Hand-over after the visit to a toy brand that sells online and ships to the door. They want a palm-sized radio-controlled quadcopter for beginners of 14 and over, flown in dry rooms and in calm air outdoors. They fear two kinds of return: craft damaged in the parcel, and craft finished by their first crash. They plan 200,000 a year.

What they ask for:

- Ready to fly, with the propellers fitted and standing at any angle, it fits a tray recess 135 x 135 mm and 32 mm deep.
- It weighs 40 g at most with its battery.
- The rating is 3.7 V, 7.6 W on average in flight, and 0.11 h (6.6 minutes) of flying on a charge.
- At full throttle it lifts at least twice its own weight.
- It obeys their four-channel 2.4 GHz handset at 40 m in the open.
- Their USB charger takes one 3.7 V lithium battery. Its connector can be ordered to suit ours.
- The user changes the battery by hand, without tools. It must be possible to ship it disconnected, and it needs a UN 38.3 transport test report.
- A hard landing puts 3 N upward on one foot and must leave no lasting bend.
- The battery stays in place when a crash throws it with 3.5 N.
- After a 1 m fall on to a hard floor, in any attitude, it flies again.
- The pilot can tell front from rear in daylight and at dusk.
- Whoever fits a new propeller can see which corner it belongs to.
- The returns bench can change a motor or the electronics with hand tools and use the same housing again.

The handset and the charger are separate products and not part of this job.

The designer's answer:

**What the numbers ask for**

At the 40 g limit each rotor carries 10 g in hover. The rating of 7.6 W at 3.7 V means 2.05 A, and 0.11 h of that takes 226 mAh. A stock 240 mAh pouch cell covers it only if 94 % of its charge can be used. It weighs 7 g, and its 25C rating allows 6 A.

Three load cases shape the structure: 3 N up on one foot, 3.5 N from the cell against whatever holds it, and the 1 m fall.

**Four rotors in a 135 mm recess**

Two discs side by side in 135 mm, 5 mm apart, could each be 65 mm across. For the same lift, torque grows with diameter. I put the hover torque of a 55 mm propeller at 0.35 mN m for a 32 g craft. At 40 g and 65 mm that becomes 0.35 x 40/32 x 65/55 = 0.52 mN m, above the 0.5 mN m that a 7 x 20 mm coreless motor gives steadily. With 55 mm it is 0.44. I take 55 mm discs on axes 66 mm apart, which leaves 11 mm between discs and a span of 121 mm.

Gearing would allow the larger disc, but adds gears, a shaft and bearings at every corner. Brushless motors need three switched phases each, where a brushed one needs a single transistor. Direct drive with brushed motors wins.

Flat out, 0.85 mN m at 26,000 rpm is 2.3 W at the shaft. Lifting 19 g with a 55 mm disc needs 1.1 W in theory, so 19 g a rotor is a fair estimate. The two bushes inside each motor carry the propeller, and the frame needs no bearings.

The height adds up from the floor: 3 mm ledge, 20 mm can, 0.5 mm nose, 0.4 mm gap and 5.1 mm hub make 29 mm. The canopy's crown, at 20.5 mm, stays below the propellers.

**Gripping motors and propellers without fasteners**

Each motor drops from above into a pod that is also the landing foot. The bore must taper to leave its mould. It is 6.9 mm at the ledge and opens upward by 1 degree a side, so alone it would grip the 7 mm can only near the foot. Four straight ribs at 6.85 mm grip it higher up. Windows in the pod let air reach the can, which dry use allows. A hole in the foot passes the leads and a push-out pin.

The propeller presses on the 1 mm shaft. Its bore is 0.95 mm, held between 0.91 and 0.97, so it is always at least 0.03 mm tight.

Propellers come in two hands. A raised pip marks the clockwise ones and their two arms. Black propellers and blue lights mark the front, white propellers and red lights the rear.

**Arms that take a landing**

A circuit board cut as a cross could carry the motors, but then a broken arm costs the electronics. Two half shells split through the pods would put a joint across every motor bore. I make canopy, arms and pods one piece, and close it from below with a belly that has a cover for each arm.

The 3 N acts about 27 mm outside the arm's root, so the root sees 80 N mm. The landing stretches the arm's underside. Two keys on each cover bear on a shoulder near the pod, so the cover works as a tie. Under the canopy the arm's walls run on as ribs, joined by a bulkhead behind and a bridge in front. I estimate 22 MPa at the worst spot of the rear root, against about 30 MPa at yield, and 1.7 mm of lift at the foot. The belly has 3.0 mm of ground clearance.

**A battery changed by hand**

A hatch under the belly would be one more piece to lose. Instead the cell slides in from the tail, between rails that flare at the mouth. It lies within 1 mm of the rotors' centre, with 0.8 mm above it for swelling.

A tongue in the floor, 12 mm wide and 1.4 mm thick, carries a square tooth 2.2 mm high. Pressed about 21 mm from its root, it needs 3 x 1,300 MPa x 2.74 mm⁴ x 2.2 mm / (21 mm)³ = 2.5 N to drop clear, at about 1 % strain. A foam pad in front presses the cell against the tooth with about 2 N.

In a crash the tooth then takes 5.5 N, up to 2.7 mm above the tongue's middle. That bends the tongue down by about 0.8 mm. With the cell on the bay's floor, the tooth overlaps the flat of its end by 1.2 mm, so it should hold, with 0.4 mm left. If the crash has lifted the cell through the 0.8 mm above it, the overlap is only 0.4 mm and the cell can slip over the tooth.

The power connector hangs behind the tail, where both halves can be gripped. Small plugs made for 2 A would be overloaded in hover. I choose a 2.0 mm pitch type for 9 A, against 4.8 A flat out. There is no switch: unplugging is the off position, and the shipping position too.

**Board, wires and radio**

One 28 x 20 x 0.8 mm board sits in steps cut into the frame's ribs, held by two screws. Its parts face the canopy and most of its wire pads face down, where they can be soldered with the frame on its back. A 0.25 mm PET film separates the cell from those joints.

Motor and light leads run down through the foot, up a slit in the pod and along the hollow arm. The power lead is pinched in two slots in the bulkhead. A quarter wave at 2.4 GHz is about 31 mm in air; the aerial is 29 mm of wire round the inside of the nose, clear of board and cell.

**Moulds for 200,000 a year**

This volume suits injection moulding for the shells and propellers. The shells are PP: light, and able to flex at the latch and snaps. Their walls are 0.85 mm. The frame's mould needs side slides for the pod windows. The belly comes out of a straight-pull mould, because its snap barbs stand beyond the ends of the arm covers, with nothing beneath them. The propellers are PA6, in one mould for each hand, run in both colours. Film and pad are die-cut.

**Building and opening it**

Board and its screws go into the upturned frame, then lights and motors from above. The wires are laid and soldered, 16 joints in the arms' circuits. The film follows, then the belly with its pad, which snaps on and takes three screws. Propellers go on next, with a forked pin through each foot backing the motor on either side of the light's wires, which cross the hole. The cell comes last.

For repair, the screws come out and a notch in each arm's seam takes a blade. The catches slope at 35 degrees so that they let go.

**Check against the brief**

- Recess: met, 121 x 121 x 29 mm with the blades at any angle.
- Damage in the parcel: not shown. The tray has to hold the craft by its body and keep loads off the propellers, and the packed craft has to be dropped.
- Mass: met by the sum, about 32 g: motors 12.6, shells 8, cell 7, the rest about 4.5.
- 3.7 V: met.
- 7.6 W: not shown, and still to be tested. Four motors at an estimated 0.5 A take 7.4 W; steady lights and electronics would bring it to about 7.8 W. So the board's program must flash the lights, lit a quarter of the time, which isn't in the model yet: 7.4 + 0.07 + 0.11 = 7.58 W. That may make them harder to see. The 0.02 W to spare rests on a guessed current, which must be measured in flight; if it is higher, the craft must lose weight or get better propellers.
- 0.11 h: to be tested. 0.89 Wh / 7.58 W = 0.117 h, but only if the whole charge can be used.
- Lift: 76 g against 32 g, 2.4 times; to be tested.
- Control at 40 m: to be tested.
- Charger, hand change and disconnected shipping: met, with the charger's connector ordered to match.
- UN 38.3: to be confirmed by the cell's supplier.
- 3 N landing: to be tested; the estimate stays below yield in PP, and has to be repeated for the plastic that the 1 m fall calls for.
- 3.5 N on the cell: missed in the worst position. The latch holds on paper with the cell on the bay's floor, but not with the cell lifted against the film. The room for swelling costs this. A tooth of 3.4 mm would overlap a lifted cell by 1.6 mm against 1.2 mm of bend, but it must drop further than the 3.0 mm under the belly, so on a table the latch wouldn't let go. A latch that overlaps a lifted cell by more than it bends, and still opens within those 3.0 mm, has to be worked out with the finger's force and the tongue's strain.
- 1 m fall: missed in the worst attitude. The fall brings 0.3 J, and straight on to one pod that is far more than an arm can store elastically, so it may crease. A stiffer arm would cost flight time. A soft bumper under the foot has only the 3 mm left in the tray's depth, and the arm yields at about 3 N x 30/22 = 4 N, so it would take up just 0.012 J. The frame needs a plastic that bends further than PP and springs back, yet still grips the motors, chosen by drop tests in every attitude until the craft flies again. Any weight it adds must be saved elsewhere, as the power has none to spare.
- Front from rear: to be tested. The colours blur while the propellers turn, and the lights are to flash, face upward and show outward only through a 1.3 mm slit. If that is too faint, the slit must be widened.
- Propeller to corner: met; the colour gives front or rear, the pip gives the side.
- Bench repair: to be tested. Everything opens with hand tools and a soldering iron, but the first motor crushes the ribs in its bore, so a second one is held less tightly. Its grip has to be measured, and the ribs changed if it can slip.
- 200,000 a year: the processes suit it; the hand soldering is the slow step.

Two more weak spots remain. Pressing a propeller on takes an estimated 40 to 70 N, so a replacement needs the backing pin. The free connector must be kept from being bent up into the rear propellers, and that need is missed. They could cut its leads and short the cell, so the tail needs a clip that holds it down and opens by hand. Where the clip can stand without barring the cell's way out, and what pull it must hold in a crash, have to be worked out.

**A loose plug, a lifted cell and a creased arm**

The model that follows doesn't yet have the clip, a latch that holds a lifted cell, or the springier frame. All three hold up its release, since they change what is moulded.

design.py (build123d, millimetres) builds the pieces and their assembly, and ends with product, the parts list, where each made piece names the folder of its shop programs. Its other words: bodies: what moves as one, the first standing still; joins: how the copies of a body hold; joints: a tree, each at 0 in the pose drawn; cables: drawn only; order: each copy with the way it comes from, and how far; show: about six seconds of the product at work; limbs: a latch, tab or flap that bends as part of its piece; yearly: how many are made in a year; spec: the ratings, loads, sizes and flows of such a product; drives: what moves each axis; balances: it walks, flies, swims or balances; tolerances: datums, sizes and fits that matter, by piece. Part 1 of 2:

FILE: design.py
"""Palm-sized RC quadcopter. X points to the nose, Y to the left, Z up; the origin is on the floor between the rotors."""
import math
from bisect import bisect
from functools import cache

from build123d import *


# ---- Layout
ROTOR = 33  # each rotor axis from the centre, along X and along Y
REACH = ROTOR * math.sqrt(2)  # the same along an arm
SEAM = 12.5  # where frame and lower body meet, and where both moulds part
WALL, SLOT = 0.85, 1  # the shells, and the slots that free the latch
DRAFT, PIN_DRAFT = 2, 0.6
ARM = Plane(origin=(0, 0, 0), x_dir=(1, 1, 0), z_dir=(0, 0, 1))  # the front left arm: x along it, y toward the flank
POD = ARM.shift_origin((ROTOR, ROTOR, 0))
DIAGONAL = Plane(origin=(0, 0, 0), z_dir=(-1, 1, 0))
# Rotors: name, side along X, side along Y, hand (1 is anticlockwise from above), angle of the blades
ROTORS = [("front left", 1, 1, -1, 135), ("front right", 1, -1, 1, 105), ("rear right", -1, -1, -1, 80), ("rear left", -1, 1, 1, 66)]

# ---- Skins. Rows: place along the length, half width, height of the crown or keel, fullness (the more, the squarer)
CANOPY = [
    (-25, 12.2, 13.8, 0.8),
    (-21, 13.0, 14.1, 0.8),
    (-16, 13.7, 15.2, 0.75),
    (-10, 14.5, 17.0, 0.75),
    (-4, 15.2, 18.5, 0.75),
    (3, 15.4, 19.2, 0.75),
    (10, 14.9, 19.1, 0.75),
    (16, 13.6, 18.4, 0.76),
    (21, 11.6, 17.0, 0.7),
    (26, 9.2, 15.3, 0.65),
    (32, 6.0, 13.6, 0.65),
]
KEEL, BILGE, FLANK_LEAN = 3.4, 0.62, 6  # the belly: its height, fullness, and the lean of its sides
CHIN_FROM, CHIN_RISE = 16, 0.04  # ahead of the bay the keel slopes up
BELLY = [(x, half, KEEL + CHIN_RISE * max(x - CHIN_FROM, 0), BILGE) for x, half, _, _ in CANOPY]
TAIL_X, TAIL_ROUND, NOSE_ROUND = CANOPY[0][0], 4.5, 6
SPINE = [(-20, 3.5, 13.6, 0.65), (-14, 5.2, 16.6, 0.65), (-5, 6.6, 19.5, 0.65), (4, 7, 20.5, 0.65), (14, 6.5, 19.7, 0.65), (23, 4.8, 17.0, 0.65), (30, 2.2, 13.3, 0.65)]
CHEEK = [(-13, 12.4, 14.9, 0.8), (-10, 15.1, 16.5, 0.82), (-6, 16.0, 17.7, 0.84), (0, 16.2, 18.6, 0.84), (6, 16.0, 18.8, 0.84), (10, 15.3, 18.4, 0.82), (14, 12.6, 17.0, 0.8)]
JOWL = [(x, half, KEEL + 0.3, 0.8) for x, half, _, _ in CHEEK]  # the cheeks between the arms, carried on down the belly
ARM_ROWS = [(12, 4.2, 15.6, 0.85), (17, 3.7, 16.0, 0.85), (23, 3.1, 16.0, 0.85), (31, 3.05, 15.9, 0.85), (35.5, 3.4, 15.8, 0.85), (40, 4.7, 15.6, 0.85),
            (44, 5.8, 15.5, 0.85), (47, 6.1, 15.4, 0.85), (51, 5.8, 15.5, 0.9), (55.2, 5.0, 15.6, 0.95)]
ARM_TIP_ROUND = 7.5
COVER_ROWS = [(12, 4.2, 10.2, 0.3), (17, 3.7, 10.4, 0.3), (23, 3.1, 10.7, 0.3), (31, 3.05, 10.8, 0.3), (35.4, 3.35, 10.8, 0.3)]
SKIRT = 0.3  # lofts start this far beyond the seam and are cut off at it

# ---- Arms: along, and across toward the flank
CHANNEL_FROM, CHANNEL_HALF, CHANNEL_TOP = 14.5, 1.2, 14.9  # the wire way
COVER_HOLLOW, COVER_FLOOR = 1.9, 11.65
ROOT_FROM, ROOT_TO = 8, 22  # the wire way's walls run on under the canopy as ribs
SHOULDER, GROOVE_TO, GROOVE_HALF, GROOVE_TOP = 32.5, 42, 2.2, 14.5  # toward the pod the wire way widens at a shoulder
KEY_TO, KEY_HEIGHT, KEY_PLAY = 35.2, 1.6, 0.1  # two keys on each cover bear on that shoulder, so that the cover ties the arm in a landing
PRONG_THICK, PRONG_TO, BARB, BARB_LENGTH = 0.85, 41.6, 0.45, 1.1  # the keys run on as the prongs of a snap
CATCH_WIDTH, CATCH_PLAY, RELEASE = 1.0, 0.15, 35  # each barb rests on a sill under a small window, which slopes to let go in a crash
PRY_AT, PRY_LENGTH, PRY_DEPTH = 23.5, 1.6, 0.6  # a notch in the seam for opening the cover
PIP_D, PIP_HEIGHT, ARM_PIP, BLADE_PIP = 1.2, 0.2, 34, 6.5  # a pip marks the clockwise propellers and their arms

# ---- Pods. Rows: height, reach toward the tip, half width, reach toward the body, half width of the gusset
POD_ROWS = [(0, 3.9, 3.9, 3.9, 3.1), (3, 4.7, 4.4, 5.0, 3.3), (6, 5.5, 4.85, 6.5, 3.4), (8.3, 6.15, 5.15, 8.0, 3.5), (10.5, 7.0, 5.4, 9.7, 3.6), (SEAM, 8.1, 5.65, 11, 3.75)]
POD_TOP, COLLAR_D, COLLAR_FOOT_D, COLLAR_HEIGHT = 16.1, 8.2, 10.2, 1.3
LEDGE, BORE_D, BORE_LEAD, PUSH_HOLE_D = 3, 6.9, 0.3, 4.4  # the bore grips a 7 mm coreless motor
BORE_DRAFT, BORE_RIB, RIB_BORE, BORE_RIB_ANGLES = 1, 1.0, 6.85, (45, 110)  # straight crush ribs above and below the windows grip it in the drafted bore
WINDOW_TOP, WINDOW_SILL, WINDOW_FROM, WINDOW_TO, WINDOW_BACK = 11.5, 5.5, 2.1, 5.8, 1.0  # inboard of the motor's axis
VEE_TOP, VEE_FOOT, VEE_HEAD, VEE_SILL, VEE_FROM, SPLAY = 1.8, 0.7, 11.2, 7.7, 3.2, 8  # the V window at the bore; it and the notch open outward
SCOOP = [(-8.5, 3.1), (-3.7, 3.1), (-4.5, 4.4), (-8.5, 4.4)]  # the triangular hollow in the gusset, in plan from the motor's axis
NOTCH_Z, NOTCH_HEIGHT, NOTCH_FROM = 10.4, 0.8, 4.9
MOTOR_SLIT, LED_SLIT = 2.2, 1.3
LED_AT, LED_D, LED_POCKET_D, LED_LENGTH, LED_SEAT, LED_LEG, LED_PITCH = 6.2, 2.0, 1.9, 3.2, 12.2, 1.0, 1.0
WINDOW_OUT = ROTOR + 10  # the windows' cutters end outside the pods

# ---- Lower body
MOUTH = [(-15, 2.5), (-17.6, 6.9), (-20.6, 8.7), (-21, SEAM + 1)]  # the swept edge of the open tail: x, z
GILL_FIRST, GILL_PITCH, GILLS, GILL_WIDTH = 17.2, 2.15, 5, 1.2
GILL_TOP, GILL_DROP, GILL_DEPTH, GILL_LEAN = 8.9, 0.3, 1.9, 16  # they run out round the bilge

# ---- The cell's bay
CELL_LENGTH, CELL_WIDTH, CELL_HEIGHT, CELL_EDGE = 32, 20, 7.3, 1.5  # a 702030 pouch with its protection strip and tape
TAB_LENGTH, TAB_WIDTH, TAB_THICK, TAB_Z = 11, 6, 0.2, 5  # the tape runs on as a pull tab
CELL_REAR, CELL_Z = -15, KEEL + 1  # the bay reaches up to the seam, which leaves a tenth for swelling
CELL_FRONT = CELL_REAR + CELL_LENGTH
BAY_HALF, RIB, RAIL_FROM, RAIL_TO, RAIL_FLARE = 10.5, 0.7, -12, 15.3, 25  # the rails flare toward the mouth
PAD_WIDTH, PAD_HEIGHT, PAD_THICK, PAD_SQUEEZE = 6, 8, 4, 1.2  # a foam pad holds the cell against the latch with about 2 N
STOP_X, STOP_CHEEK, PAD_GRIP = CELL_FRONT + PAD_THICK - PAD_SQUEEZE, 1.5, 0.3  # its pocket pinches it from both sides
TONGUE_ROOT, TONGUE_TIP, TONGUE_HALF = 5, CELL_REAR - 2.4, 6  # the latch, a spring tongue in the floor
TONGUE_THICK, TONGUE_FROM = 1.4, 11  # it stands a little proud below, from well ahead of its root
TOOTH_HEIGHT, TOOTH_HALF, TOOTH_CREST = 2.2, 4, 0.4  # its tooth stands square behind the cell, and lets go when a finger presses it down with 2.5 N
LINER_THICK = 0.25  # a film roofs the bay, between the pouch and the board's joints
LINER = [(-13.2, 11.5), (-8, 13), (9, 13), (15, 11.5), (20.4, 9.5)]  # its left edge

# ---- Under the canopy
RIB_Z = SEAM + LINER_THICK + 0.05  # the ribs end just above the liner
BULKHEAD_X, COMB_SLOT, COMB_SLOT_TOP = -14.1, 1.3, 14.6  # the bulkhead joins the rear arms, and its slots pinch the power lead
RAMP_Y, RAMP_LENGTH, RAMP_RISE = 6.5, 5, 1.4  # two ramps lead the cell under it
BRIDGE_X, BRIDGE_Z = 12.8, 15.2  # a rib over the board joins the front arms
SCALLOP_X, SCALLOP_HALF = -18.3, 5  # room in the tail for the fingertip that seats the cell

# ---- Thread-forming screws, in pilots of 0.7 x their size for PP
SCREW_D, SCREW_PITCH, HEAD_D = 1.4, 0.63, 2.7
BODY_SCREW_LENGTH, BODY_HEAD, BOARD_SCREW_LENGTH, BOARD_HEAD = 4, 1.15, 3.5, 0.5
PILOT_D, CLEAR_D, BOSS_D, WELL_D, FLANGE, TIP_ROOM = 1.0, 1.7, 3, 3.1, 1.0, 0.55
BODY_SCREWS = [(22.4, 0), *((1.5, side * 13.1) for side in (1, -1))]

# ---- Control board; holes and pads in the craft's coordinates
BOARD_LENGTH, BOARD_WIDTH, BOARD_THICK, BOARD_CLIP = 28, 20, 0.8, 2
BOARD_X, BOARD_Z = 4, 13.6
BOARD_TOP = BOARD_Z + BOARD_THICK
BOARD_SCREWS = [(-1, 7.2), (BRIDGE_X + RIB / 2, -7.2)]
NEST_PLAY, NEST_LEAD, NEST_LEDGE, NEST_Y, PARTS_HEIGHT = 0.12, 0.4, 0.8, 4, 1.4  # steps in the ribs seat and locate the board all round
ARM_PADS = {"LED minus": (8.9, 5.5), "LED plus": (7.4, 4.0), "motor minus": (6.3, 6.3), "motor plus": (5.3, 8.6)}  # front left; the others are mirrored
SUPPLY_PADS = {"plus": (-8.4, 1.4), "minus": (-8.4, -1.4)}
AERIAL_PAD = (16.5, 6.6)

# ---- Motor, 7 x 20 coreless, from its rear face
CAN_D, CAN_LENGTH, CAN_WALL, CAN_NOSE = 7, 20, 0.35, 0.5
SHAFT_D, SHAFT_OUT = 1, 5
CAP_RIM, CAP_FLOOR, CAP_HEIGHT, CAP_BORE = 0.4, 1.2, 3.8, 4.8
SLEEVE_D, SLEEVE_FROM, BUSH_D, BUSH_LENGTH = 2.4, 6, 1.8, 1.5
MAGNET_D, MAGNET_LENGTH, MAGNET_FROM = 4.7, 12.5, 6.3
COIL_D, COIL_BORE, COIL_FROM, COIL_LENGTH = 6, 5, 4.6, 14
COMMUTATOR_D, COMMUTATOR_FROM, COMMUTATOR_DISC = 1.6, 2, 0.8
BRUSH_THICK, BRUSH_WIDTH, BRUSH_Z, TERMINAL_D, TERMINAL_AT = 0.1, 0.8, 2.6, 0.6, 1.5

# ---- Propeller, from the foot of its hub. Blade rows: radius, chord in plan, thickness
PROP_Z, HUB_D, HUB_HEIGHT, BLADE_Z = 23.9, 4.2, 5.1, 1.6
PROP_BORE, PROP_BORE_DEPTH = 0.95, 4.2  # presses on a 1 mm motor shaft
PROP_BORE_LIMITS = [-0.04, 0.02]  # this fit alone drives and holds the propeller, so the bore is pin-gauged
PROP_PITCH, STEEPEST, CAMBER = 23, 0.5, 0.2  # 19 g of thrust at 26,000 rpm
BLADE = [(1, 2.8, 1.1), (3.5, 3.8, 1.0), (6.5, 5.6, 0.9), (10, 7.1, 0.8), (14, 7.8, 0.75), (18, 7.6, 0.7), (21.5, 6.8, 0.7),
         (24, 5.7, 0.7), (25.8, 4.4, 0.7), (26.9, 3.0, 0.65), (27.5, 1.4, 0.6)]

# ---- Power plug, BT2.0 pattern: two 1 mm banana contacts at 2.0 mm. It hangs across behind the tail, with both halves free to grip
PLUG_AT, PLUG_PITCH, PLUG_PIN = (-38, 7, 9), 2, 1
PLUG_LENGTH, PLUG_WIDTH, PLUG_HEIGHT, PLUG_ENTRY = 10, 5, 3, 4
SOCKET_LENGTH, SOCKET_WALL = 8, 0.65
LEAD_Y, LEAD_BEND = 6.5, 6  # where the cell's leads leave it, and the radius of both leads' loops
POWER_WIRE, MOTOR_WIRE, LED_WIRE, AERIAL_WIRE = 1.4, 0.6, 0.3, 0.5

UP = (Align.CENTER, Align.CENTER, Align.MIN)
DOWN = (Align.CENTER, Align.CENTER, Align.MAX)


def lean(height, angle=DRAFT):
    return height * math.tan(math.radians(angle))


def both_sides(shape):
    return [shape, shape.mirror(Plane.XZ)]


def four(shape):
    """A feature of the front left quarter, and its mirror images in the other three."""
    return both_sides(shape) + both_sides(shape.mirror(Plane.YZ))


def row_at(rows, x):
    """The sizes at x, on curves that pass through the rows and never overshoot them."""
    rates = [[(v - u) / (b[0] - a[0]) for u, v in zip(a, b)] for a, b in zip(rows, rows[1:])]
    slopes = [rates[0], *([2 * p * q / (p + q) if p * q > 0 else 0 for p, q in zip(a, b)] for a, b in zip(rates, rates[1:])), rates[-1]]
    k = min(max(bisect([row[0] for row in rows], x) - 1, 0), len(rows) - 2)
    h = rows[k + 1][0] - rows[k][0]
    t = (x - rows[k][0]) / h
    return [(1 + 2 * t) * (1 - t) ** 2 * a + t * (1 - t) ** 2 * h * p + t * t * (3 - 2 * t) * b + t * t * (t - 1) * h * q
            for a, b, p, q in zip(rows[k], rows[k + 1], slopes[k], slopes[k + 1])]


def skin(rows, wall=0.0, start=0, end=0, blunt=0.35, plane=Plane.XY, count=30):
    """A smooth half body on the seam. start, end: the depth over which that end is rounded, the blunter the smaller blunt is. With wall: the room inside it."""
    side = 1 if rows[0][2] > SEAM else -1
    if wall:
        near = [(rows[max(k - 1, 0)], rows[min(k + 1, len(rows) - 1)]) for k in range(len(rows))]
        inward = [[wall * math.hypot(1, (b[i] - a[i]) / (b[0] - a[0])) for i in (1, 2)] for a, b in near]
        rows = [(x, half - across, crown - side * down, full) for (x, half, crown, full), (across, down) in zip(rows, inward)]
    x0, x1 = rows[0][0] + wall * bool(start), rows[-1][0] - wall * bool(end)
    first, last = 3 if start else 60, 177 if end else 120  # sections crowd toward a rounded end
    turns = [-math.cos(math.radians(first + (last - first) * k / (count - 1))) for k in range(count)]
    low, high = -1 if start else turns[0], 1 if end else turns[-1]
    sections, base = [], SEAM - side * SKIRT
    for turn in turns:
        x, half, crown, full = row_at(rows, x0 + (x1 - x0) * (turn - low) / (high - low))
        for depth, inside in ((start - wall, x - x0), (end - wall, x1 - x)):
            if inside < depth:
                closing = math.sqrt(1 - (1 - inside / depth) ** 2)
                half, crown = half * closing, base + (crown - base) * closing ** blunt
        rise = crown - base
        if side > 0:  # a crowned arch
            shoulder = half - min(lean(rise), half / 4)
            poles, knots = [(half, base), (shoulder, base + rise * full), (shoulder * full, crown)], [0, 0, 0, 0, 1, 1, 2, 2, 2, 2]
        else:  # a tub with a flat bottom
            inset = min(lean(-rise, FLANK_LEAN), half / 4)
            poles = [(half, base), (half - inset * full, base + rise * full), (half - inset, crown), ((half - inset) * full, crown)]
            knots = [0, 0, 0, 0, 1, 2, 3, 4, 5, 5, 5, 5]
        poles = [(x, y, z) for y, z in poles] + [(x, -y, z) for y, z in poles[::-1]]
        arch = Edge.make_bspline(poles, knots, 3)
        sections.append(plane * Wire([arch, Edge.make_line(poles[-1], poles[0])]))
    solid = Solid.make_loft(sections)
    return solid if wall else solid.split(Plane.XY.offset(SEAM), Keep.TOP if side > 0 else Keep.BOTTOM)


def post(at, d, z0, z1, angle=PIN_DRAFT):
    """A round boss or core pin, d across at z0 and narrower toward z1 (wider, for a negative angle)."""
    return Solid.make_cone(d / 2, d / 2 - lean(abs(z1 - z0), angle), abs(z1 - z0), Plane((*at, z0), z_dir=(0, 0, z1 - z0)))


def pilot(at, d, mouth, end):
    """A drafted blind hole that opens downward, with a lead-in."""
    r, lead = d / 2, 0.15
    with BuildPart() as pin:
        with BuildSketch(Plane.XZ):
            Polygon((0, mouth - lead), (r + 2 * lead, mouth - lead), (r, mouth + lead), (r - lean(end - mouth, PIN_DRAFT), end), (0, end), align=None)
        revolve(axis=Axis.Z)
    return Pos(*at) * pin.solid()


def prism(outline, z0, z1, angle=PIN_DRAFT):
    """A rib or core blade with that outline at z0, narrower toward z1 (wider, for a negative angle)."""
    with BuildPart() as rib:
        with BuildSketch(Plane.XY.offset(z0)):
            Polygon(*outline, align=None)
        extrude(amount=z1 - z0, dir=(0, 0, 1), taper=angle)
    return rib.solid()


def wedge(x0, x1, y0, y1, z0, z1, angle=PIN_DRAFT):
    return prism([(x0, y0), (x1, y0), (x1, y1), (x0, y1)], z0, z1, angle)


def finger(outline, y0, radius, splay=PIN_DRAFT):
    """A window cut from the left side: the outline (x, z) at y0, widening outward."""
    with BuildPart() as cutter:
        with BuildSketch(Plane.XZ.offset(-y0)) as window:
            Polygon(*outline, align=None)
            fillet(window.vertices(), radius)
        extrude(amount=WINDOW_OUT - y0, dir=(0, 1, 0), taper=-splay)
    return cutter.solid()


def channel(start, end, half, z0, z1, radius):
    """A groove along the front left arm, half wide at the seam, from its open side at z0 to its floor at z1."""
    more = lean(abs(SEAM - z0), PIN_DRAFT)
    with BuildPart() as way:
        add(wedge(start - more, end + more, -half - more, half + more, z0, z1))
        fillet(way.edges().group_by(Axis.Z)[-1 if z1 > z0 else 0].sort_by(SortBy.LENGTH)[-2:], radius)
    return ARM * way.solid()


def pip(x, y, z):
    """A low round mark on a face at that height."""
    return post((x, y), PIP_D, z + PIP_HEIGHT, z - 2 * PIP_HEIGHT, -10)


# ---- Upper frame
def pod():
    """The tapered foot under an arm's tip, egg-shaped with a gusset toward the body."""
    sections = []
    for z, tip, half, heel, gusset in POD_ROWS:
        side = [(0.7 * tip, 0.71 * half), (0, half), (-0.62 * heel, gusset)]
        outline = [(-heel, 0), *((u, -v) for u, v in side[::-1]), (tip, 0), *side]
        sections.append(POD * Wire([Edge.make_spline([(u, v, z) for u, v in outline], periodic=True, parameters=list(range(9)))]))
    return Solid.make_loft(sections)


@cache
def arm_skin():
    """The front left arm with its collar and pod."""
    with BuildPart() as arm:
        add(skin(ARM_ROWS, end=ARM_TIP_ROUND, blunt=0.2, plane=ARM))
        with Locations(POD.location * Pos(0, 0, POD_TOP)):
            Cone(COLLAR_FOOT_D / 2, COLLAR_D / 2, COLLAR_HEIGHT, align=DOWN)
        add(pod())
    return arm.solid()


@cache
def canopy_skin():
    with BuildPart() as canopy:
        add(skin(CANOPY, start=TAIL_ROUND, end=NOSE_ROUND))
        add(skin(SPINE, count=12))
        add(skin(CHEEK, count=14))
    return canopy.solid()


def arm_pips():
    crown = row_at(ARM_ROWS, ARM_PIP)[2]
    return [pip(sx * ARM_PIP / math.sqrt(2), sy * ARM_PIP / math.sqrt(2), crown) for _, sx, sy, hand, _ in ROTORS if hand < 0]


@cache
def tail_notch():
    with BuildPart() as notch:
        add(wedge(TAIL_X - 2, SCALLOP_X, -SCALLOP_HALF, SCALLOP_HALF, SEAM - 1, SEAM + 4, DRAFT))
        fillet(notch.edges().group_by(Axis.Z)[1].group_by(Axis.X)[-1], SCALLOP_HALF - 1)
    return notch.solid()


def board_nest():
    """The room that the ribs leave: for the board, with a lead-in, and inside its ledge for the parts."""
    with BuildPart() as nest:
        for z, play in ((RIB_Z - 0.1, NEST_PLAY + NEST_LEAD), (BOARD_Z, NEST_PLAY), (BOARD_TOP, NEST_PLAY - 0.02)):
            with BuildSketch(Plane((BOARD_X, 0, z))):
                Polygon(*board_outline(), align=None)
                offset(amount=play, kind=Kind.INTERSECTION)
        loft(ruled=True)
    with BuildSketch(Plane((BOARD_X, 0, BOARD_Z))) as inside:
        Polygon(*board_outline(), align=None)
        offset(amount=-NEST_LEDGE)
    with BuildPart() as parts:
        extrude(inside.sketch, amount=BOARD_THICK + PARTS_HEIGHT, dir=(0, 0, 1), taper=DRAFT)
    return nest.solid(), parts.solid()


def frame_ribs(ceiling):
    """The arms' walls carried on inward, the bulkhead and the bridge between them, the board's front stops, and the cell's ramps."""
    wide, nose, (nest, parts) = max(row[1] for row in CHEEK), BOARD_X + BOARD_LENGTH / 2, board_nest()
    wall = ARM * wedge(ROOT_FROM, ROOT_TO, CHANNEL_HALF, CHANNEL_HALF + RIB + 0.1, RIB_Z, ceiling, -PIN_DRAFT)
    with BuildPart() as ribs:
        add(four(wall) + four(wall.mirror(DIAGONAL)))
        add(wedge(BRIDGE_X, BRIDGE_X + RIB, -wide, wide, RIB_Z, ceiling, -PIN_DRAFT))
        add(both_sides(wedge(nose - NEST_LEDGE + 0.1, nose + 2, NEST_Y, NEST_Y + RIB, RIB_Z, ceiling, -PIN_DRAFT)))
        add([nest, parts], mode=Mode.SUBTRACT)
        add(wedge(BRIDGE_X, BRIDGE_X + RIB, -wide, wide, RIB_Z, ceiling, -PIN_DRAFT).split(Plane.XY.offset(BRIDGE_Z)))
    with BuildPart() as ramp:
        with BuildSketch(Plane.XZ.offset(-RAMP_Y)):
            Polygon((BULKHEAD_X + RIB / 2, SEAM), (BULKHEAD_X + RIB / 2, ceiling), (BULKHEAD_X - RAMP_LENGTH, ceiling), (BULKHEAD_X - RAMP_LENGTH, SEAM + RAMP_RISE), (BULKHEAD_X, SEAM), align=None)
        extrude(amount=RIB / 2, both=True)
    with BuildPart() as bulkhead:
        add(wedge(BULKHEAD_X, BULKHEAD_X + RIB, -wide, wide, SEAM, ceiling, -PIN_DRAFT))
        fillet(bulkhead.edges().group_by(Axis.Z)[0].filter_by(Axis.Y), 0.3)
        add(both_sides(ramp.solid()))
        for _, y in SUPPLY_PADS.values():
            add(wedge(BULKHEAD_X - 1, BULKHEAD_X + RIB + 1, y - COMB_SLOT / 2, y + COMB_SLOT / 2, COMB_SLOT_TOP, SEAM - 1, -PIN_DRAFT), mode=Mode.SUBTRACT)
    return [*ribs.solids(), bulkhead.solid()]


@cache
def frame_room():
    """The room under the canopy and in the arms, round the ribs and bosses."""
    ceiling = max(row[2] for row in SPINE)
    x, y = BODY_SCREWS[1]
    with BuildPart() as room:
        add(skin(CANOPY, WALL, TAIL_ROUND, NOSE_ROUND))
        add(skin(SPINE[1:-1], WALL, count=12))
        add(skin(CHEEK, WALL, count=14))
        add(frame_ribs(ceiling), mode=Mode.SUBTRACT)
        add(four(channel(CHANNEL_FROM, SHOULDER + 1, CHANNEL_HALF + 0.05, SEAM - 0.5, CHANNEL_TOP, 0.6)))
        add([post(at, BOSS_D, SEAM - 1, ceiling, -PIN_DRAFT) for at in BODY_SCREWS], mode=Mode.SUBTRACT)
        add(both_sides(wedge(x - BOSS_D / 4, x + BOSS_D / 4, y, y + BOSS_D, SEAM - 1, ceiling, -PIN_DRAFT)), mode=Mode.SUBTRACT)
        add([post(at, BOSS_D, BOARD_TOP, ceiling, -PIN_DRAFT) for at in BOARD_SCREWS], mode=Mode.SUBTRACT)
    return room.solid()


def frame_holes():
    """Pilot holes for the five screws."""
    body = [pilot(at, PILOT_D, SEAM, SEAM - FLANGE + BODY_SCREW_LENGTH + TIP_ROOM) for at in BODY_SCREWS]
    return body + [pilot(at, PILOT_D, BOARD_TOP, BOARD_Z + BOARD_SCREW_LENGTH + TIP_ROOM) for at in BOARD_SCREWS]


@cache
def pod_slits():
    """The groove for the cover's prongs, the slit for the motor's leads, the split for the LED and its leads, and the push-out hole, all open below."""
    with BuildPart() as slits:
        add(wedge(-COLLAR_D, 0, -MOTOR_SLIT / 2, MOTOR_SLIT / 2, -1, WINDOW_TOP))
        add(wedge(0.5, LED_AT + 1, -LED_SLIT / 2, LED_SLIT / 2, -1, WINDOW_TOP))
        add(wedge(LED_AT - LED_D / 2 + 0.1, LED_AT + 4, -LED_SLIT / 2, LED_SLIT / 2, -1, POD_TOP))
        add(post((0, 0), PUSH_HOLE_D, -1, LEDGE + 1, DRAFT))
    return channel(SHOULDER, GROOVE_TO, GROOVE_HALF, -1, GROOVE_TOP, 0.4).fuse(POD * slits.solid())


@cache
def pod_catches():
    """The two windows that the barbs snap into, open above, with their sloping sills."""
    tip = GROOVE_HALF - KEY_PLAY + BARB
    outer, edge = tip + CATCH_PLAY, SEAM - KEY_PLAY - lean(tip - GROOVE_HALF, RELEASE)
    with BuildPart() as catch:
        add(wedge(PRONG_TO - BARB_LENGTH - CATCH_PLAY, PRONG_TO + CATCH_PLAY, outer - CATCH_WIDTH, outer, edge - 0.1, POD_TOP + 1, -DRAFT))
        split(bisect_by=Plane((0, GROOVE_HALF, edge), z_dir=(0, -lean(1, RELEASE), 1)))
    return [ARM * side for side in both_sides(catch.solid())]


@cache
def pod_scoops():
    """The hollows in both sides of the gusset, open below."""
    return [POD * scoop for scoop in both_sides(prism(SCOOP, WINDOW_TOP, LEDGE, -PIN_DRAFT))]


@cache
def pod_seats():
    """The motor's bore with its ledge, ribs and lead-in, and the LED's pocket, both open above."""
    with BuildPart() as rib:
        with BuildSketch(Plane.YZ.offset(RIB_BORE / 2)):
            Trapezoid(BORE_RIB, POD_TOP, 90 - BORE_DRAFT, align=(Align.CENTER, Align.MIN))
        extrude(amount=1)
    with BuildPart() as seats:
        add(post((0, 0), BORE_D, LEDGE, POD_TOP, -BORE_DRAFT))
        add([Rot(0, 0, side * angle) * rib.solid() for angle in BORE_RIB_ANGLES for side in (1, -1)], mode=Mode.SUBTRACT)
        with BuildSketch(Plane.XZ):
            r = BORE_D / 2 - 0.1
            Polygon((0, POD_TOP - BORE_LEAD - 0.1), (r, POD_TOP - BORE_LEAD - 0.1), (r + BORE_LEAD + 0.1, POD_TOP), (r + BORE_LEAD + 0.1, POD_TOP + 1), (0, POD_TOP + 1), align=None)
        revolve(axis=Axis.Z)
        with Locations((LED_AT, 0, LED_SEAT)):
            Cylinder(LED_POCKET_D / 2, POD_TOP + 1 - LED_SEAT, align=UP)
    return [POD * seat for seat in seats.solids()]


@cache
def pod_windows():
    """Wide window, V window and the notch under the LED, in the left side of the front left pod."""
    def inboard(*corners):
        return [(ROTOR - a, z) for a, z in corners]

    low, high = NOTCH_Z - NOTCH_HEIGHT / 2, NOTCH_Z + NOTCH_HEIGHT / 2
    wide = finger(inboard((WINDOW_FROM, WINDOW_SILL), (WINDOW_FROM, WINDOW_TOP), (WINDOW_TO, WINDOW_TOP), (WINDOW_TO, WINDOW_SILL)), ROTOR + WINDOW_BACK, 0.8)
    vee = finger(inboard((-VEE_TOP / 2, VEE_HEAD), (VEE_TOP / 2, VEE_HEAD), (VEE_FOOT / 2, VEE_SILL), (-VEE_FOOT / 2, VEE_SILL)), ROTOR + VEE_FROM, 0.3, SPLAY)
    notch = finger(inboard((0, low), (-8, low), (-8, high), (0, high)), ROTOR + NOTCH_FROM, 0.2, SPLAY)
    return [wide, vee, notch.split(DIAGONAL.offset(LED_SLIT / 4))]


def make_upper_frame():
    with BuildPart() as arm:
        add(arm_skin())
        add([pod_slits(), *pod_scoops()], mode=Mode.SUBTRACT)
        add(pod_seats() + pod_catches(), mode=Mode.SUBTRACT)
        for window in pod_windows():
            add([window, window.mirror(DIAGONAL)], mode=Mode.SUBTRACT)
    with BuildPart() as frame:
        add(canopy_skin())
        add(four(arm.solid()))
        add(arm_pips())
        add(frame_room(), mode=Mode.SUBTRACT)
        add(frame_holes(), mode=Mode.SUBTRACT)
        add(tail_notch(), mode=Mode.SUBTRACT)
    return frame.part


# ---- Lower body
@cache
def lower_skin():
    """Belly, cheeks and arm covers as one solid, cut away at the tail but for the tongue's tip."""
    with BuildPart() as cut:
        with BuildSketch(Plane.XZ) as mouth:
            Polygon(*MOUTH, (TAIL_X - 1, MOUTH[-1][1]), (TAIL_X - 1, MOUTH[0][1]), align=None)
            fillet(mouth.vertices().sort_by(Axis.Y)[2:4], 2.5)
        extrude(amount=ROTOR, both=True)
        add(wedge(TONGUE_TIP, TONGUE_ROOT, -TONGUE_HALF - SLOT / 2, TONGUE_HALF + SLOT / 2, CELL_Z, KEEL - 2, DRAFT), mode=Mode.SUBTRACT)
    with BuildPart() as outside:
        add(skin(BELLY, end=NOSE_ROUND))
        add(skin(JOWL, count=14))
        add(wedge(TONGUE_TIP - 1, TONGUE_FROM, -TONGUE_HALF - SLOT / 2, TONGUE_HALF + SLOT / 2, KEEL + WALL / 2, CELL_Z - TONGUE_THICK, 15))
        add(cut.solid(), mode=Mode.SUBTRACT)
        add(four(skin(COVER_ROWS, plane=ARM, count=10)))
    return outside.solid()


def rail():
    """The bay's left wall, which flares out to the belly's side at the mouth."""
    x, y, back = MOUTH[-1][0], BAY_HALF + lean(RAIL_FROM - MOUTH[-1][0], RAIL_FLARE), BAY_HALF + RIB
    return prism([(RAIL_TO, BAY_HALF), (RAIL_TO, back), (RAIL_FROM + 0.2, back), (x + 0.3, y + RIB), (x, y), (RAIL_FROM, BAY_HALF)], SEAM, KEEL, -PIN_DRAFT)


@cache
def lower_room():
    """The cell's bay and the covers' hollows, round the floor, the rails, their webs to the front covers, the screw wells and the pad's pocket."""
    half = PAD_WIDTH / 2 - PAD_GRIP
    pocket = [(STOP_X + RIB, half + RIB), (STOP_X - STOP_CHEEK, half + RIB), (STOP_X - STOP_CHEEK, half), (STOP_X, half)]
    web = ARM * wedge((BAY_HALF + RIB / 2) * math.sqrt(2), ROOT_TO, -RIB / 2, RIB / 2, COVER_FLOOR, KEEL, -PIN_DRAFT)
    with BuildPart() as room:
        add(skin(BELLY, WALL, end=NOSE_ROUND))
        add(skin(JOWL, WALL, count=14))
        add(wedge(TAIL_X - 1, CELL_FRONT + 0.5, -ROTOR, ROTOR, CELL_Z, KEEL), mode=Mode.SUBTRACT)
        add(four(channel(CHANNEL_FROM + 2, SHOULDER - 1, COVER_HOLLOW, SEAM + 0.5, COVER_FLOOR, 0.6)))
        add(both_sides(rail()) + both_sides(web), mode=Mode.SUBTRACT)
        add(prism([(x, -y) for x, y in pocket[::-1]] + pocket, SEAM, KEEL, -PIN_DRAFT), mode=Mode.SUBTRACT)
        add([post(at, WELL_D + 2 * WALL, SEAM + 1, KEEL, -PIN_DRAFT) for at in BODY_SCREWS], mode=Mode.SUBTRACT)
    return room.solid()


@cache
def lower_catches():
    """What stands up into the room: two keys with their prongs and barbs on each arm cover, and the latch's tooth."""
    face, top = GROOVE_HALF - KEY_PLAY, SEAM + KEY_HEIGHT
    with BuildPart() as prong:
        add(wedge(SHOULDER + KEY_PLAY, KEY_TO, CHANNEL_HALF - KEY_PLAY, face, SEAM, top))
        chamfer(prong.edges().group_by(Axis.Z)[-1].sort_by(Axis.X)[0], 0.3)
        add(wedge(KEY_TO - 1, PRONG_TO, face - PRONG_THICK, face, SEAM, top))
        with BuildSketch(Plane.YZ.offset(PRONG_TO - BARB_LENGTH)):
            Polygon((face - 0.2, SEAM), (face + BARB, SEAM), (face + BARB, SEAM + 0.3), (face - 0.2, top), align=None)
        extrude(amount=BARB_LENGTH - 0.05)
    with BuildPart() as tooth:  # square to the cell, and sloped behind for the cell's nose and the finger
        with BuildSketch(Plane.XZ):
            crest = CELL_Z + TOOTH_HEIGHT
            Polygon((TONGUE_TIP, CELL_Z), (CELL_REAR, CELL_Z), (CELL_REAR, crest), (CELL_REAR - TOOTH_CREST, crest), align=None)
        extrude(amount=TOOTH_HALF, both=True)
        fillet(tooth.edges().group_by(Axis.Z)[-1].filter_by(Axis.Y), 0.2)
    return [copy for side in both_sides(prong.solid()) for copy in four(ARM * side)] + [tooth.solid()]


@cache
def pry_notches():
    edge = row_at(COVER_ROWS, PRY_AT)[1]
    return four(ARM * wedge(PRY_AT - PRY_LENGTH / 2, PRY_AT + PRY_LENGTH / 2, edge - PRY_DEPTH, edge + 1, SEAM - PRY_DEPTH, SEAM + 1, -DRAFT))


def gills():
    """Five vents in the left side of the chin, lower toward the nose."""
    vents = []
    for k in range(GILLS):
        x, top, foot = GILL_FIRST + k * GILL_PITCH, GILL_TOP - k * GILL_DROP, KEEL - 1
        flank = row_at(BELLY, x)[1]
        with BuildPart() as vent:
            add(wedge(x - GILL_WIDTH / 2, x + GILL_WIDTH / 2, 0, flank + 1, top, foot, -1))
            fillet(vent.edges().group_by(Axis.Z)[-1].filter_by(Axis.Y), 0.4)
            split(bisect_by=Plane((x, flank - GILL_DEPTH, top), z_dir=(0, 1, -lean(1, GILL_LEAN))))
        vents.append(vent.solid())
    return vents


@cache
def lower_openings():
    """Screw wells with their holes, the slots beside the tongue, and the gills."""
    below = KEEL - 1
    wells = [post(at, WELL_D, SEAM - FLANGE, below, -PIN_DRAFT).fuse(post(at, CLEAR_D, SEAM, SEAM - FLANGE - 0.5, -PIN_DRAFT)) for at in BODY_SCREWS]
    with BuildPart() as slot:
        add(wedge(TONGUE_TIP - 1, TONGUE_ROOT, TONGUE_HALF, TONGUE_HALF + SLOT, CELL_Z, below, -PIN_DRAFT))
        fillet(slot.edges().group_by(Axis.Z)[1].group_by(Axis.X)[-1], 0.4)
    return wells + both_sides(slot.solid()) + [vent for gill in gills() for vent in both_sides(gill)]


def make_lower_body():
    with BuildPart() as body:
        add(lower_skin())
        add(lower_room(), mode=Mode.SUBTRACT)
        add(lower_catches())
        add(lower_openings() + pry_notches(), mode=Mode.SUBTRACT)
    return body.part


# ---- Die-cut: the bay's liner and pad
def liner_outline():
    """Corners with their radii. A notch in each side keys it to the frame's bosses."""
    (x, y), half, edge = BODY_SCREWS[1], BOSS_D / 2 + 0.15, LINER[1][1]
    notch = [(x - half, edge, 0.5), (x - half, y - half, 0.5), (x + half, y - half, 0.5), (x + half, edge, 0.5)]
    left = [(*corner, 1) for corner in LINER[:2]] + notch + [(*corner, 1) for corner in LINER[2:]]
    return [(x, -y, radius) for x, y, radius in left] + left[::-1]


def pad_outline():
    return [(sx * PAD_HEIGHT / 2, sy * PAD_WIDTH / 2, 0.5) for sx, sy in ((-1, -1), (1, -1), (1, 1), (-1, 1))]


def blank(outline, thickness):
    with BuildPart() as sheet:
        with BuildSketch() as flat:
            Polygon(*[corner[:2] for corner in outline], align=None)
            for x, y, radius in outline:
                fillet(flat.vertices().sort_by_distance((x, y, 0))[0], radius)
        extrude(amount=thickness)
    return sheet.part


def make_bay_liner():
    return blank(liner_outline(), LINER_THICK)


def make_cell_pad():
    return blank(pad_outline(), PAD_THICK)


# ---- Propellers
def blade_slope(radius):
    return min(PROP_PITCH / (2 * math.pi * radius), STEEPEST)


def blade():
    """One blade along X that turns anticlockwise: cambered sections, twisted to an even pitch."""
    around = [(math.sin(k * math.pi / 6), -math.cos(k * math.pi / 6)) for k in range(12)]
    sections = []
    for radius, chord, thick in BLADE:
        points = [(radius, s * chord / 2, BLADE_Z + s * chord / 2 * blade_slope(radius) + thick * (c / 2 + CAMBER * c * c)) for s, c in around]
        sections.append(Wire([Edge.make_spline(points, periodic=True, parameters=list(range(13)))]))
    return Solid.make_loft(sections)


@cache
def propeller_skin(marked=False):
    r, one = HUB_D / 2, blade()
    with BuildPart() as outside:
        with BuildSketch(Plane.YZ):
            with BuildLine():
                Polyline((0, HUB_HEIGHT), (0, 0), (r - 0.3, 0), (r, 0.3), (r, HUB_HEIGHT - r))
                RadiusArc((r, HUB_HEIGHT - r), (0, HUB_HEIGHT), -r)
            make_face()
        revolve(axis=Axis.Z)
        with PolarLocations(0, 2):
            add(one)
            if marked:
                add(pip(BLADE_PIP, 0, BLADE_Z + row_at(BLADE, BLADE_PIP)[2] * (0.5 + CAMBER) + PIP_HEIGHT))
    return outside.solid()


@cache
def propeller_bore():
    with BuildPart() as bore:
        Cylinder(PROP_BORE / 2, PROP_BORE_DEPTH, align=UP)
        Cone(PROP_BORE / 2 + 0.3, PROP_BORE / 2, 0.3, align=UP)
    return bore.solid()


def make_propeller_ccw():
    with BuildPart() as propeller:
        add(propeller_skin())
        add(propeller_bore(), mode=Mode.SUBTRACT)
    return propeller.part


def make_propeller_cw():
    with BuildPart() as propeller:
        add(propeller_skin(marked=True))
        add(propeller_bore(), mode=Mode.SUBTRACT)
        mirror(about=Plane.XZ, mode=Mode.REPLACE)
    return propeller.part


# ---- Control board
def board_outline():
    x, y = BOARD_LENGTH / 2, BOARD_WIDTH / 2
    return [(x, -y), (x, y), (BOARD_CLIP - x, y), (-x, y - BOARD_CLIP), (-x, BOARD_CLIP - y), (BOARD_CLIP - x, -y)]


def make_control_board():
    with BuildPart() as board:
        with BuildSketch():
            Polygon(*board_outline(), align=None)
            with Locations(*[(x - BOARD_X, y) for x, y in BOARD_SCREWS]):
                Circle(CLEAR_D / 2, mode=Mode.SUBTRACT)
        extrude(amount=BOARD_THICK)
    return board.part


# ---- Bought: the motor's parts, cell, plug, LED and screws
def tube(d, bore, z, length):
    with BuildPart() as ring:
        with BuildSketch(Plane.XY.offset(z)):
            Circle(d / 2)
            Circle(bore / 2, mode=Mode.SUBTRACT)
        extrude(amount=length)
    return ring.part


def make_motor_can():
    """Drawn steel can, with the bearing sleeve in its front."""
    with BuildPart() as can:
        with Locations((0, 0, CAP_RIM)):
            Cylinder(CAN_D / 2, CAN_LENGTH - CAP_RIM, align=UP)
        fillet(can.edges().sort_by(Axis.Z)[-1], 0.5)
        Cylinder(CAN_D / 2 - CAN_WALL, CAN_LENGTH - 0.5, align=UP, mode=Mode.SUBTRACT)
        with Locations((0, 0, SLEEVE_FROM)):
            Cylinder(SLEEVE_D / 2, CAN_LENGTH + CAN_NOSE - SLEEVE_FROM, align=UP)
        Hole(BUSH_D / 2)
    return can.part


def make_motor_magnet():
    return tube(MAGNET_D, SLEEVE_D, MAGNET_FROM, MAGNET_LENGTH)


def make_motor_bush():
    return tube(BUSH_D, SHAFT_D + 0.04, 0, BUSH_LENGTH)


def make_motor_end_cap():
    with BuildPart() as cap:
        Cylinder(CAN_D / 2 - 0.05, CAP_RIM, align=UP)
        Cylinder(CAN_D / 2 - CAN_WALL, CAP_HEIGHT, align=UP)
        with Locations((0, 0, CAP_FLOOR)):
            Cylinder(CAP_BORE / 2, CAP_HEIGHT, align=UP, mode=Mode.SUBTRACT)
        with GridLocations(0, 2 * TERMINAL_AT, 1, 2):
            Hole(TERMINAL_D / 2)
    return cap.part


def make_motor_brush():
    """A terminal through the end cap, with a spring leaf that bears on the commutator."""
    slant = math.degrees(math.asin((COMMUTATOR_D + BRUSH_THICK) / 2 / TERMINAL_AT))
    with BuildPart() as brush:
        with Locations((0, TERMINAL_AT, 0)):
            Cylinder(TERMINAL_D / 2, BRUSH_Z + BRUSH_WIDTH, align=UP)
        with Locations(Location((0, TERMINAL_AT, BRUSH_Z), (0, 0, slant))):
            Box(BRUSH_THICK, 1.5 * TERMINAL_AT, BRUSH_WIDTH, align=(Align.CENTER, Align.MAX, Align.MIN))
    return brush.part


def make_motor_shaft():
    with BuildPart() as shaft:
        with Locations((0, 0, CAP_FLOOR + 0.05)):
            Cylinder(SHAFT_D / 2, CAN_LENGTH + SHAFT_OUT - CAP_FLOOR - 0.05, align=UP)
        chamfer(shaft.edges().filter_by(GeomType.CIRCLE), 0.15)
    return shaft.part


def make_motor_commutator():
    with BuildPart() as commutator:
        add(tube(COMMUTATOR_D, SHAFT_D, COMMUTATOR_FROM, SLEEVE_FROM - 0.05 - COMMUTATOR_FROM))
        add(tube(COIL_BORE, SHAFT_D, COIL_FROM, COMMUTATOR_DISC))
    return commutator.part


def make_motor_winding():
    return tube(COIL_D, COIL_BORE, COIL_FROM, COIL_LENGTH)


def make_cell():
    with BuildPart() as cell:
        with BuildSketch(Plane.YZ):
            RectangleRounded(CELL_WIDTH, CELL_HEIGHT, CELL_EDGE, align=(Align.CENTER, Align.MIN))
        extrude(amount=CELL_LENGTH / 2, both=True)
        fillet(cell.faces().filter_by(Axis.X).edges(), 0.8)
        with BuildSketch(Plane((-CELL_LENGTH / 2, 0, TAB_Z))):
            RectangleRounded(2 * TAB_LENGTH, TAB_WIDTH, 1.5)
        extrude(amount=TAB_THICK)
    return cell.part


def plug_section(play=0.0):
    """The plug seen end on: two clipped corners polarise it."""
    with BuildSketch(Plane.YZ) as section:
        Rectangle(PLUG_WIDTH + 2 * play, PLUG_HEIGHT + 2 * play)
        chamfer(section.vertices().group_by(Axis.Y)[0], 0.7)
    return section.sketch


def make_cell_plug():
    with BuildPart() as plug:
        extrude(plug_section(), amount=-PLUG_LENGTH)
        with Locations((-0.5, 0, 0)):
            Box(1, PLUG_WIDTH + 2 * SOCKET_WALL, PLUG_HEIGHT + 2 * SOCKET_WALL)
        with BuildSketch(Plane.YZ):
            with GridLocations(PLUG_PITCH, 0, 2, 1):
                Circle(PLUG_PIN / 2)
        extrude(amount=-PLUG_LENGTH, mode=Mode.SUBTRACT)
    return plug.part


def make_lead_socket():
    with BuildPart() as socket:
        Box(SOCKET_LENGTH, PLUG_WIDTH + 2 * SOCKET_WALL, PLUG_HEIGHT + 2 * SOCKET_WALL, align=(Align.MAX, Align.CENTER, Align.CENTER))
        fillet(socket.edges().filter_by(Axis.X), 0.4)
        extrude(plug_section(-0.01), amount=-PLUG_ENTRY, mode=Mode.SUBTRACT)
        with BuildSketch(Plane.YZ.offset(-PLUG_ENTRY)):
            with GridLocations(PLUG_PITCH, 0, 2, 1):
                Circle(PLUG_PIN / 2)
        extrude(amount=PLUG_ENTRY - 1)
    return socket.part


def make_led():
    with BuildPart() as led:
        Cylinder(LED_D / 2, LED_LENGTH, align=UP)
        fillet(led.edges().sort_by(Axis.Z)[-1], LED_D / 2 - 0.1)
        with GridLocations(LED_PITCH, 0, 2, 1):
            Box(0.35, 0.35, LED_LEG, align=DOWN)
    return led.part


def screw_shape(length, head):
    """Cross-head pan screw for plastics."""
    with BuildPart() as screw:
        Cylinder(HEAD_D / 2, head, align=UP)
        fillet(screw.edges().sort_by(Axis.Z)[-1], head / 2)
        Cylinder(SCREW_D / 2, length, align=DOWN)
        chamfer(screw.edges().sort_by(Axis.Z)[0], 0.25)
        with Locations((0, 0, head)):
            with PolarLocations(0, 2, angular_range=180):
                Box(1.3, 0.3, 0.7 * head, align=DOWN, mode=Mode.SUBTRACT)
    return screw.part


def make_body_screw():
    return screw_shape(BODY_SCREW_LENGTH, BODY_HEAD)


def make_board_screw():
    return screw_shape(BOARD_SCREW_LENGTH, BOARD_HEAD)


# ---- Leads
def arm_lead(d, finish, sx, sy, way, pad):
    """A lead along a way of (along from the motor's axis, across, height, direction), and on to its pad under the board."""
    points = [(POD.from_local_coords(at), ARM.from_local_coords(to)) for at, to in way]
    points.append((Vector(*pad, BOARD_Z - d / 2), Vector(-1, -1, 0)))
    return {"d": d, "finish": finish, "through": [["frame", [sx * p.X, sy * p.Y, p.Z], [sx * to.X, sy * to.Y, to.Z]] for p, to in points]}


def along_arm(across, height, end, last):
    """Between the cover's prongs and along the wire way to end, where it lies at the height last between the liner and the board."""
    return [((along - REACH, across, z), (-1, 0, 0)) for along, z in ((SHOULDER, height), (ROOT_TO - 2, height), (end, last))]


def motor_way(side):
    """Down from the motor's terminal, round a slack loop in the foot, and up the gusset's slit."""
    v = side * (MOTOR_WIRE / 2 + 0.05)
    return [((0, side * TERMINAL_AT, LEDGE), (0, 0, -1)), ((-2.05, v + side * 0.3, 0.8), (-1, -side * 0.3, 0)), ((-4.3, v, 3), (-0.05, 0, 1)),
            ((-6.2, v, 9), (-0.35, 0, 1)), ((-10.7, v, 13.1), (-1, 0, 0.1)), *along_arm(v + 0.3, 13.2, CHANNEL_FROM - 0.5, BOARD_Z - MOTOR_WIRE / 2)]


def led_way(side):
    """Down the outer slit, under the motor, and up the gusset's slit above the motor's leads."""
    v = side * (LED_WIRE / 2 + 0.02)
    return [((LED_AT + side * LED_PITCH / 2, 0, LED_SEAT - LED_LEG), (-0.2, 0, -1)), ((4.6, v, 6.5), (-0.25, 0, -1)), ((3.8, v, 2.8), (-0.2, 0, -1)),
            ((1.5, v, 1.2), (-1, 0, 0)), ((-2, v, 1.45), (-1, 0, 0.1)), ((-3.75, v, 3.2), (-0.05, 0, 1)), ((-5.5, v, 9.3), (-0.3, 0, 1)),
            ((-10.5, v, 13.8), (-1, 0, 0.1)), *along_arm(v - 0.75, 13.9, CHANNEL_FROM - 2, BOARD_Z - LED_WIRE / 2)]


def lead(d, finish, way):
    return {"d": d, "finish": finish, "through": [["frame", list(at), list(to)] for at, to in way]}


def loop(side, sy, end):
    """A wire's quarter turn behind the tail, on the side sy, into the connector's end."""
    x, _, z = PLUG_AT
    radius = LEAD_BEND - side * PLUG_PITCH / 2
    return [((x + LEAD_BEND, end + sy * (radius + 2), z), (-1, 0, 0)), ((x + LEAD_BEND - radius, end + sy * 2, z), (0, -sy, 0)), ((x + LEAD_BEND - radius, end, z), (0, -sy, 0))]


def cell_lead(side, finish):
    """Some 30 mm from the cell, out of the mouth and round to the plug."""
    y, z = LEAD_Y - side * PLUG_PITCH / 2, PLUG_AT[2]
    return lead(POWER_WIRE, finish, [((CELL_REAR, y, z), (-1, 0, 0)), ((TAIL_X + 3, y + 1.5, z), (-1, 0.55, 0)), *loop(side, 1, PLUG_AT[1])])


def board_lead(side, finish, pad):
    """From the board's upper face through the bulkhead's slot and the scallop, and round to the socket."""
    x, y = pad
    way = [((x, y, BOARD_TOP + POWER_WIRE / 2), (-1, 0, 0)), ((BULKHEAD_X + RIB, y, COMB_SLOT_TOP - POWER_WIRE / 2), (-1, 0, -0.3)),
           ((SCALLOP_X - 1, y - 0.6, SEAM - 0.2), (-1, -0.35, -0.3)), ((TAIL_X - 0.8 * side, -9, PLUG_AT[2] + 1), (-0.3, -1, -0.2))]
    return lead(POWER_WIRE, finish, way + loop(side, -1, PLUG_AT[1] - PLUG_LENGTH + PLUG_ENTRY - SOCKET_LENGTH))


def aerial():
    """A quarter wave of stiff wire, 29 mm, from the board round the inside of the nose, clear of the planes and the cell."""
    x, y = AERIAL_PAD
    return lead(AERIAL_WIRE, "white plastic", [((x, y, BOARD_Z - AERIAL_WIRE / 2), (1, 0, 0)), ((24, y, 12.8), (1, -0.15, -0.2)), ((29.5, 0, 10), (0, -1, -0.35)), ((22, -7.5, 7), (-1, -0.3, -0.2))])

if __name__ == "__main__":
    arms = [Rot(0, 0, math.degrees(math.atan2(sy, sx))) for _, sx, sy, _, _ in ROTORS]
    motors = [arm * Pos(REACH, 0, LEDGE) for arm in arms]
    hubs = [Location((sx * ROTOR, sy * ROTOR, PROP_Z), (0, 0, angle)) for _, sx, sy, _, angle in ROTORS]
    tips = [arm * Pos(REACH + LED_AT, 0, LED_SEAT) for arm in arms]
    ccw, cw, led = make_propeller_ccw(), make_propeller_cw(), make_led()
    can, magnet, bush, cap, brush = make_motor_can(), make_motor_magnet(), make_motor_bush(), make_motor_end_cap(), make_motor_brush()
    shaft, commutator, winding = make_motor_shaft(), make_motor_commutator(), make_motor_winding()
    body_screw, board_screw = make_body_screw(), make_board_screw()
    assembly = Compound(children=[
        Location() * make_upper_frame(),  # Upper frame-1
        Location() * make_lower_body(),  # Lower body-1
        Pos(BOARD_X, 0, BOARD_Z) * make_control_board(),  # Control board-1
        *[Location((*at, BOARD_Z), (180, 0, 0)) * board_screw for at in BOARD_SCREWS],  # Board screw
        *[Location((*at, SEAM - FLANGE), (180, 0, 0)) * body_screw for at in BODY_SCREWS],  # Body screw
        *[place * can for place in motors],  # Motor can
        *[place * magnet for place in motors],  # Motor magnet
        *[place * Pos(0, 0, z) * bush for place in motors for z in (SLEEVE_FROM, CAN_LENGTH + CAN_NOSE - BUSH_LENGTH)],  # Motor bush
        *[place * cap for place in motors],  # Motor end cap
        *[place * Rot(0, 0, turn) * brush for place in motors for turn in (0, 180)],  # Motor brush
        *[place * shaft for place in motors],  # Motor shaft
        *[place * commutator for place in motors],  # Motor commutator
        *[place * winding for place in motors],  # Motor winding
        hubs[0] * cw,  # Black propeller CW-1
        hubs[1] * ccw,  # Black propeller CCW-1
        hubs[2] * cw,  # White propeller CW-1
        hubs[3] * ccw,  # White propeller CCW-1
        *[place * led for place in tips[:2]],  # Blue LED
        *[place * led for place in tips[2:]],  # Red LED
        Pos(0, 0, SEAM) * make_bay_liner(),  # Bay liner-1
        Location((STOP_X, 0, (CELL_Z + SEAM) / 2), (0, -90, 0)) * make_cell_pad(),  # Cell pad-1
        Pos(CELL_REAR + CELL_LENGTH / 2, 0, CELL_Z) * make_cell(),  # Cell-1
        Location(PLUG_AT, (0, 0, 90)) * make_cell_plug(),  # Cell plug-1
        Location(PLUG_AT, (0, 0, 90)) * Pos(PLUG_ENTRY - PLUG_LENGTH, 0, 0) * make_lead_socket(),  # Lead socket-1
    ])

MOTOR = "coreless DC motor 7 x 20, 3.7 V 4.5 W, 45000 rpm, 1 mm shaft"
PROPELLERS = ["Black propeller CW-1", "Black propeller CCW-1", "White propeller CW-1", "White propeller CCW-1"]
LEDS = ["Blue LED-1", "Blue LED-2", "Red LED-1", "Red LED-2"]
FROM_ABOVE, FROM_BELOW, FROM_BEHIND = [0, 0, 1], [0, 0, -1], [-1, 0, 0]


def armature(k):
    return [f"Motor {part}-{k}" for part in ("shaft", "commutator", "winding")]


def stator(k):
    return [f"Motor {part}-{k}" for part in ("can", "magnet", "end cap")] + [f"Motor {part}-{n}" for part in ("bush", "brush") for n in (2 * k - 1, 2 * k)]


def turned(*turns):
    """Each rotor after so many turns, in its own sense."""
    return {name: hand * 360 * n for (name, _, _, hand, _), n in zip(ROTORS, turns)}


product = {
    "name": "Mini RC quadcopter",
    "yearly": 200000,
    "pieces": {
        "Upper frame": {"folder": "upper_frame", "material": "PP", "finish": "#0c0c0d plastic"},
        "Lower body": {"folder": "lower_body", "material": "PP", "finish": "#0c0c0d plastic"},
        "Black propeller CW": {"folder": "propeller_cw", "material": "PA6", "finish": "black plastic"},
        "Black propeller CCW": {"folder": "propeller_ccw", "material": "PA6", "finish": "black plastic"},
        "White propeller CW": {"folder": "propeller_cw", "material": "PA6", "finish": "white plastic"},
        "White propeller CCW": {"folder": "propeller_ccw", "material": "PA6", "finish": "white plastic"},
        "Control board": {"folder": "control_board", "material": "FR4", "finish": "green plastic"},
        "Bay liner": {"folder": "bay_liner", "material": "PET", "finish": "black plastic"},
        "Cell pad": {"folder": "cell_pad", "material": "foam", "finish": "black foam"},
        "Board screw": {"bought": f"thread-forming screw {SCREW_D} x {BOARD_SCREW_LENGTH}, cross recess, low head", "material": "steel", "finish": "zinc steel", "grams": 0.06,
                        "threads": [{"male": True, "d": SCREW_D, "pitch": -SCREW_PITCH, "from": [0, 0, 0], "to": [0, 0, -BOARD_SCREW_LENGTH]}]},
        "Body screw": {"bought": f"TAPPING {SCREW_D}x{BODY_SCREW_LENGTH}"},
        "Motor can": {"bought": MOTOR, "material": "steel", "finish": "chrome", "grams": 1.2},
        "Motor magnet": {"bought": MOTOR, "material": "neodymium", "finish": "nickel", "grams": 1.1},
        "Motor bush": {"bought": MOTOR, "material": "sintered bronze", "finish": "bronze", "grams": 0.02},
        "Motor end cap": {"bought": MOTOR, "material": "PA6", "finish": "white plastic", "grams": 0.1},
        "Motor brush": {"bought": MOTOR, "material": "phosphor bronze", "finish": "bronze", "grams": 0.005},
        "Motor shaft": {"bought": MOTOR, "material": "stainless steel 420", "finish": "stainless steel", "grams": 0.15},
        "Motor commutator": {"bought": MOTOR, "material": "copper", "finish": "brass", "grams": 0.05},
        "Motor winding": {"bought": MOTOR, "material": "copper", "finish": "copper", "grams": 0.5},
        # The LEDs come with their enamelled wires soldered on, which are drawn among the cables
        "Blue LED": {"bought": "LED lamp 2 mm, blue, 3 V 20 mA", "material": "epoxy", "finish": "clear", "grams": 0.03},
        "Red LED": {"bought": "LED lamp 2 mm, red, 2 V 20 mA", "material": "epoxy", "finish": "clear", "grams": 0.03},
        "Cell": {"bought": "LiPo pouch cell 702030, 3.7 V 240 mAh 25C, with protection circuit and pull tab", "material": "foil pouch", "finish": "aluminium", "grams": 7},
        "Cell plug": {"bought": "connector BT2.0 female, 2 poles, 2.0 mm, 9 A", "material": "PA6", "finish": "white plastic", "grams": 0.25},
        "Lead socket": {"bought": "connector BT2.0 male, 2 poles, 2.0 mm, 9 A", "material": "PA6", "finish": "white plastic", "grams": 0.35},
    },
    "bodies": {"frame": ["Upper frame-1"], **{f"{name} rotor": [*armature(k), PROPELLERS[k - 1]] for k, (name, *_) in enumerate(ROTORS, 1)}},
    "joins": [
        ["Lower body-1", "Upper frame-1", "snap"],
        ["Cell-1", "Lower body-1", "snap"],
        ["Cell plug-1", "Lead socket-1", "press"],  # the contacts' springs hold them, and they part by hand
        *[[f"Motor can-{k}", "Upper frame-1", "press"] for k in range(1, 5)],
        *[[propeller, f"Motor shaft-{k}", "press"] for k, propeller in enumerate(PROPELLERS, 1)],
        *[[led, "Upper frame-1", "press"] for led in LEDS],
    ],
    "joints": [{"name": name, "type": "hinge", "on": "frame", "moves": f"{name} rotor", "at": [sx * ROTOR, sy * ROTOR, PROP_Z], "axis": [0, 0, 1]} for name, sx, sy, _, _ in ROTORS],
    # Direct drive: 45,000 rpm unloaded; 0.35 mN m at 16,500 rpm in hover, 0.5 mN m steady, 0.85 mN m at 26,000 rpm flat out
    "drives": [{"joint": name, "by": [f"Motor can-{k}", f"Motor shaft-{k}"], "rated": 0.0005, "peak": 0.00085, "speed": 45000 * 6, "brake": False} for k, (name, *_) in enumerate(ROTORS, 1)],
    "balances": True,
    "tolerances": {copy.removesuffix("-1"): {"features": [{"at": [0, 0, PROP_BORE_DEPTH / 2], "size": PROP_BORE_LIMITS}]} for copy in PROPELLERS},
    "limbs": [{"name": "cell latch", "of": "Lower body-1", "box": [[TONGUE_TIP - 1, -TONGUE_HALF - SLOT / 2, KEEL - 1], [TONGUE_ROOT - SLOT / 2, TONGUE_HALF + SLOT / 2, CELL_Z + TOOTH_HEIGHT + 1]],
               "at": [TONGUE_ROOT, 0, CELL_Z - TONGUE_THICK / 2], "axis": [0, -1, 0], "range": [0, 6.5]}],
